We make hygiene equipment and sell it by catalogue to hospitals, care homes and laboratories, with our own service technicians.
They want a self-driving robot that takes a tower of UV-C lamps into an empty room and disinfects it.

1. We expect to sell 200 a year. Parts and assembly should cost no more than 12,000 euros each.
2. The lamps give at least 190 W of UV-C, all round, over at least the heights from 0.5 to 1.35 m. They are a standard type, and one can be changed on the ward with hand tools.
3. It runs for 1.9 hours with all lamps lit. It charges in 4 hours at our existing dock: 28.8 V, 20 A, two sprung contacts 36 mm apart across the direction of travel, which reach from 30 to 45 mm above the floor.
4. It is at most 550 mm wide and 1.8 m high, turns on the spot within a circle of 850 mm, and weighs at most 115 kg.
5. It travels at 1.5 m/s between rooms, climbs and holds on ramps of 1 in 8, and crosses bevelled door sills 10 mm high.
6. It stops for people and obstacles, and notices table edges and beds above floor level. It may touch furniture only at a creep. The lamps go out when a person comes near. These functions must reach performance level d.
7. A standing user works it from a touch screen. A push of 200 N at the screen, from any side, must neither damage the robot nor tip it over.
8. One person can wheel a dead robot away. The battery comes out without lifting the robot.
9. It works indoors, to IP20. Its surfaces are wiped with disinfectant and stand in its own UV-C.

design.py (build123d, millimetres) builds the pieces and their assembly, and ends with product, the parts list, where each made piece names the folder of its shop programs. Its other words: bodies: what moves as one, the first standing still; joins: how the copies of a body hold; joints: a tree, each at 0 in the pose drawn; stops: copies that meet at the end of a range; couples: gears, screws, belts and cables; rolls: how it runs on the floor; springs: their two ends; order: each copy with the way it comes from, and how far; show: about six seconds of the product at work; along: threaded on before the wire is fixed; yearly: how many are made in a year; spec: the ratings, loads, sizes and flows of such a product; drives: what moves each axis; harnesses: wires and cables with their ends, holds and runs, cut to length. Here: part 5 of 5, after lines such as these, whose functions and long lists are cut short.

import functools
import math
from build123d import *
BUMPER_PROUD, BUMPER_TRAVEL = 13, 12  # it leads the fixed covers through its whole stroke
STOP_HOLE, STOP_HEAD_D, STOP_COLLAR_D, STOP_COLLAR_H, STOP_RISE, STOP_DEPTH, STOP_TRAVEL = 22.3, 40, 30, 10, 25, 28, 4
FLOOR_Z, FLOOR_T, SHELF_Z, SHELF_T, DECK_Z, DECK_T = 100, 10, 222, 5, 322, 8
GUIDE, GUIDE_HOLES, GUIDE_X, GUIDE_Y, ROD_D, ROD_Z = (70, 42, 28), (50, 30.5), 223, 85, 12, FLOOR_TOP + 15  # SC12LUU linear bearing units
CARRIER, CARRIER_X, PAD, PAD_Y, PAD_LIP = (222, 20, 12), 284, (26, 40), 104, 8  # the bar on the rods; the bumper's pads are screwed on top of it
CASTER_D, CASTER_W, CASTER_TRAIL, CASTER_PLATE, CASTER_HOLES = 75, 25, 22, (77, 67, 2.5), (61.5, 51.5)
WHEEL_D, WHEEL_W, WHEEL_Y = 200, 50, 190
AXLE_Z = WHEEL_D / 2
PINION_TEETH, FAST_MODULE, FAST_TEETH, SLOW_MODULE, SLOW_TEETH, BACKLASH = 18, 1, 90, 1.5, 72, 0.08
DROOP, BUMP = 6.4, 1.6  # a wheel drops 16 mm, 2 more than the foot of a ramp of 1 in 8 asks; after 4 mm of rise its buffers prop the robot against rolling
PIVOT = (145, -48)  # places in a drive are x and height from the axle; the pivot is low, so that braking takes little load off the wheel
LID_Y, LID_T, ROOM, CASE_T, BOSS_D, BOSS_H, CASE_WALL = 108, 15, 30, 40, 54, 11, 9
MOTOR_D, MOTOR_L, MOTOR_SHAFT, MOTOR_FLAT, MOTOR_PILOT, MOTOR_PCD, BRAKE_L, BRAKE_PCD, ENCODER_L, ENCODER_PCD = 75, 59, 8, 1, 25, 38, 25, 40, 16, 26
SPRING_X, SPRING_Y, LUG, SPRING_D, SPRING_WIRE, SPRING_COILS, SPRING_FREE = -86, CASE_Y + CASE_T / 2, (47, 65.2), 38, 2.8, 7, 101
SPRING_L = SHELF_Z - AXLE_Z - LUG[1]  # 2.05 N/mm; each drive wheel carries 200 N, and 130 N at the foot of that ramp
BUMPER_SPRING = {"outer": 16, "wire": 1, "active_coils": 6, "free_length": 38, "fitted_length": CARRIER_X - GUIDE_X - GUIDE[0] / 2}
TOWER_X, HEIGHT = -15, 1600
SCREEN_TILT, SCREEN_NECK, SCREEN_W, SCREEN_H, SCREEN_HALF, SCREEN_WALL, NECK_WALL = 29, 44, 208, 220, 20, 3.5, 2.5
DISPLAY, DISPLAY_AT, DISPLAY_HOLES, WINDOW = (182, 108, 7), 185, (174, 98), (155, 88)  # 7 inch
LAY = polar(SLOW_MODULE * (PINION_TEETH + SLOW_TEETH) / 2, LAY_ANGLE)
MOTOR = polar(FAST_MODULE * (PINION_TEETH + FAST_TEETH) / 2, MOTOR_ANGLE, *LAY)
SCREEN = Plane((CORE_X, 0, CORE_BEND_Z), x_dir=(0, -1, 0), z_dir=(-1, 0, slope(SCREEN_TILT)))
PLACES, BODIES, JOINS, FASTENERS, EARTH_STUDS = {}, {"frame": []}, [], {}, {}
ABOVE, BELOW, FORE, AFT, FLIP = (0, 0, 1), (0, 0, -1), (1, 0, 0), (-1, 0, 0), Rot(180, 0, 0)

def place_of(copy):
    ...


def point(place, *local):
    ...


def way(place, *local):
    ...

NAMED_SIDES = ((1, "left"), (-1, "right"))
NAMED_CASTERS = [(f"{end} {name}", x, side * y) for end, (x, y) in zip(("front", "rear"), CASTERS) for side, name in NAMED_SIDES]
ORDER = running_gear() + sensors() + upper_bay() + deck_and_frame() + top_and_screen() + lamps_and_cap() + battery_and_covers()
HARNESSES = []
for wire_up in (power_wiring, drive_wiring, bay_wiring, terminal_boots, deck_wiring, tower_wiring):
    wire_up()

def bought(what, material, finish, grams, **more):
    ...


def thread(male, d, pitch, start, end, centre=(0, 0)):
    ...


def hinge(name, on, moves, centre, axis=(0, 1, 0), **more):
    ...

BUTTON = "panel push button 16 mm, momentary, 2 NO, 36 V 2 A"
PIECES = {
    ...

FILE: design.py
    "Lamp holder": bought("butt-on G13 lamp holder with length compensation, 500 V 2 A", "PPS-GF40", "white plastic", 14),
    "Upper holder": bought("push-on G13 lamp holder in a silicone sleeve for T12 lamps, 500 V 2 A", "silicone", "white rubber", 32),
    "Ballast": bought("electronic ballast 230 V for one high-output lamp, 1 A, 72 W", "steel", "white paint", 320),
    "Mains block": bought("distribution block 250 V 16 A, L and N eight ways, PE eleven", "PA6 V0", "grey plastic", 60),
    "Fan": bought("fan 80 x 25, 24 V 2 W", "PBT-GF30", "black plastic", 85),
    "Person sensor": bought("60 GHz FMCW radar that tracks people by range, angle and speed, field 120 x 120 degrees, 5 V 80 mA, two own-speed inputs, two contacts", "ABS", "black plastic", 10),
    "Display": bought("touch display 7 inch, USB-C, 5 V 4 W", "glass", "black plastic", 330),
    "Push button": bought(BUTTON, "stainless steel 304", "stainless steel", 14, threads=[thread(True, 16, 1, 0, -24)]),
    "Push button nut": bought(BUTTON, "brass C360", "nickel", 3, threads=[thread(False, 16, 1, 0, 3)]),
    **{name: {"bought": f"{standard} {size}"} for name, (standard, _, _, size) in FASTENERS.items()},
}

JOINTS, STOPS, COUPLES, SPRINGS, DRIVES, ROLLERS = [], [], [], [], [], []
for n, (side, name) in enumerate(NAMED_SIDES, 1):
    arm, y = f"{name} arm", side * SPRING_Y
    JOINTS += [
        hinge(f"{name} suspension", "frame", arm, (PIVOT[0], y, AXLE_Z + PIVOT[1]), range=[-DROOP, BUMP]),  # it droops into hollows and rises over thresholds
        hinge(f"{name} wheel", arm, f"{name} wheel", (0, side * WHEEL_Y, AXLE_Z)),
        hinge(f"{name} layshaft", arm, f"{name} layshaft", (LAY[0], y, AXLE_Z + LAY[1])),
        hinge(f"{name} rotor", arm, f"{name} rotor", (MOTOR[0], side * (LID_Y - MOTOR_L / 2), AXLE_Z + MOTOR[1]))]
    STOPS += [{"joint": f"{name} suspension", "at": -DROOP, "between": [f"{name.title()} gear case-1", f"Droop buffer-{n}"]},
              {"joint": f"{name} suspension", "at": BUMP, "between": [f"Stud buffer-{n}", f"Tapped buffer-{n}"]}]
    COUPLES += [
        {"follows": f"{name} layshaft", "drive": f"{name} wheel", "ratio": -SLOW_TEETH / PINION_TEETH, "between": [f"Layshaft-{n}", f"Axle gear-{n}"]},
        {"follows": f"{name} rotor", "drive": f"{name} layshaft", "ratio": -FAST_TEETH / PINION_TEETH, "between": [f"Motor pinion-{n}", f"Lay gear-{n}"]}]
    SPRINGS += [
        {"copy": f"Suspension spring-{n}", "from": ["frame", [SPRING_X, y, SHELF_Z]], "to": [arm, [SPRING_X, y, SHELF_Z - SPRING_L]]},
        {"copy": f"Bumper spring-{n}", "from": ["frame", [CARRIER_X - BUMPER_SPRING["fitted_length"], side * GUIDE_Y, ROD_Z]], "to": ["bumper", [CARRIER_X, side * GUIDE_Y, ROD_Z]]}]
    # 0.45 N m x 20 at 92%, twice that at peak; 3200 rpm / 20 is 1.7 m/s, and 0.4 m/s while it treats.
    # The brakes give 87 N at each tyre, less than it grips with: 1.7 m/s2, and they hold on a ramp of 1 in 8.
    DRIVES.append({"joint": f"{name} wheel", "by": [f"Motor stator-{n}", f"Motor rotor-{n}"], "rated": 8.2, "peak": 16.5, "speed": 960, "brake": True})
    ROLLERS.append([f"{name} wheel", f"Drive wheel-{n}"])
for n, (name, x, y) in enumerate(NAMED_CASTERS, 1):
    JOINTS += [hinge(f"{name} swivel", "frame", f"{name} fork", (x, y, FLOOR_Z - 10), ABOVE),
               hinge(f"{name} caster", f"{name} fork", f"{name} caster", (x - CASTER_TRAIL, y, CASTER_D / 2))]
    ROLLERS.append([f"{name} caster", f"Caster wheel-{n}"])
for n, name in enumerate(("lower", "upper"), 1):
    seat = place_of(f"Stop button body-{n}")
    JOINTS.append({"name": f"{name} stop", "type": "slide", "on": "frame", "moves": f"{name} stop", "at": point(seat, 0, 0, 0), "axis": way(seat, *BELOW),
                   "range": [0, STOP_TRAVEL], "holds_by": [f"Stop button body-{n}", f"Stop button head-{n}"]})
# The bumper trips after 2 mm; from a creep of 0.1 m/s the robot stops in 7 of the 10 that are left.
JOINTS.append({"name": "bumper", "type": "slide", "on": "frame", "moves": "bumper", "at": [GUIDE_X, 0, ROD_Z], "axis": list(AFT), "range": [0, BUMPER_TRAVEL]})
STOPS += [{"joint": "bumper", "at": 0, "between": ["Bumper flag-1", "Bumper guide-1"]}, {"joint": "bumper", "at": BUMPER_TRAVEL, "between": ["Bumper carrier-1", "Tray post-3"]}]

product = {
    "name": "UV-C disinfection mobile robot",
    "yearly": 200,
    "pieces": PIECES,
    "bodies": BODIES,
    "joins": JOINS,
    "joints": JOINTS,
    "stops": STOPS,
    "couples": COUPLES,
    "springs": SPRINGS,
    "drives": DRIVES,
    "rolls": {"along": list(FORE), "wheels": ROLLERS},
    "harnesses": HARNESSES,
    "order": ORDER,
    "show": [
        {"move": {"roll": 300}, "seconds": 1},
        {"light": True, "seconds": 0.5},
        {"move": {"roll": 1100}, "seconds": 2, "steady": True},
        {"move": {"roll": 1150}, "seconds": 0.6, "steady": True},
        {"move": {"roll": 1160, "bumper": BUMPER_TRAVEL}, "seconds": 0.3},
        {"move": {"roll": 1060, "bumper": 0, **{f"{name} swivel": math.copysign(180, -y) for name, _, y in NAMED_CASTERS}}, "seconds": 1},
        {"move": {"roll": 700}, "seconds": 1.5}],
    "spec": {"size": [697, 499, HEIGHT], "grams": 100000, "volts": 25.6, "watts": 780, "ip": 20, "run_hours": 1.9,  # with all lamps lit all the time
             "loads": [{"on": "Screen bezel-1", "newtons": 200, "way": list(FORE), "at": point(SCREEN.location, 0, DISPLAY_AT - WINDOW[1] / 2 - 10, SCREEN_HALF)}]},  # a hard shove, which the legs take with the screen well clear of the lamps
}
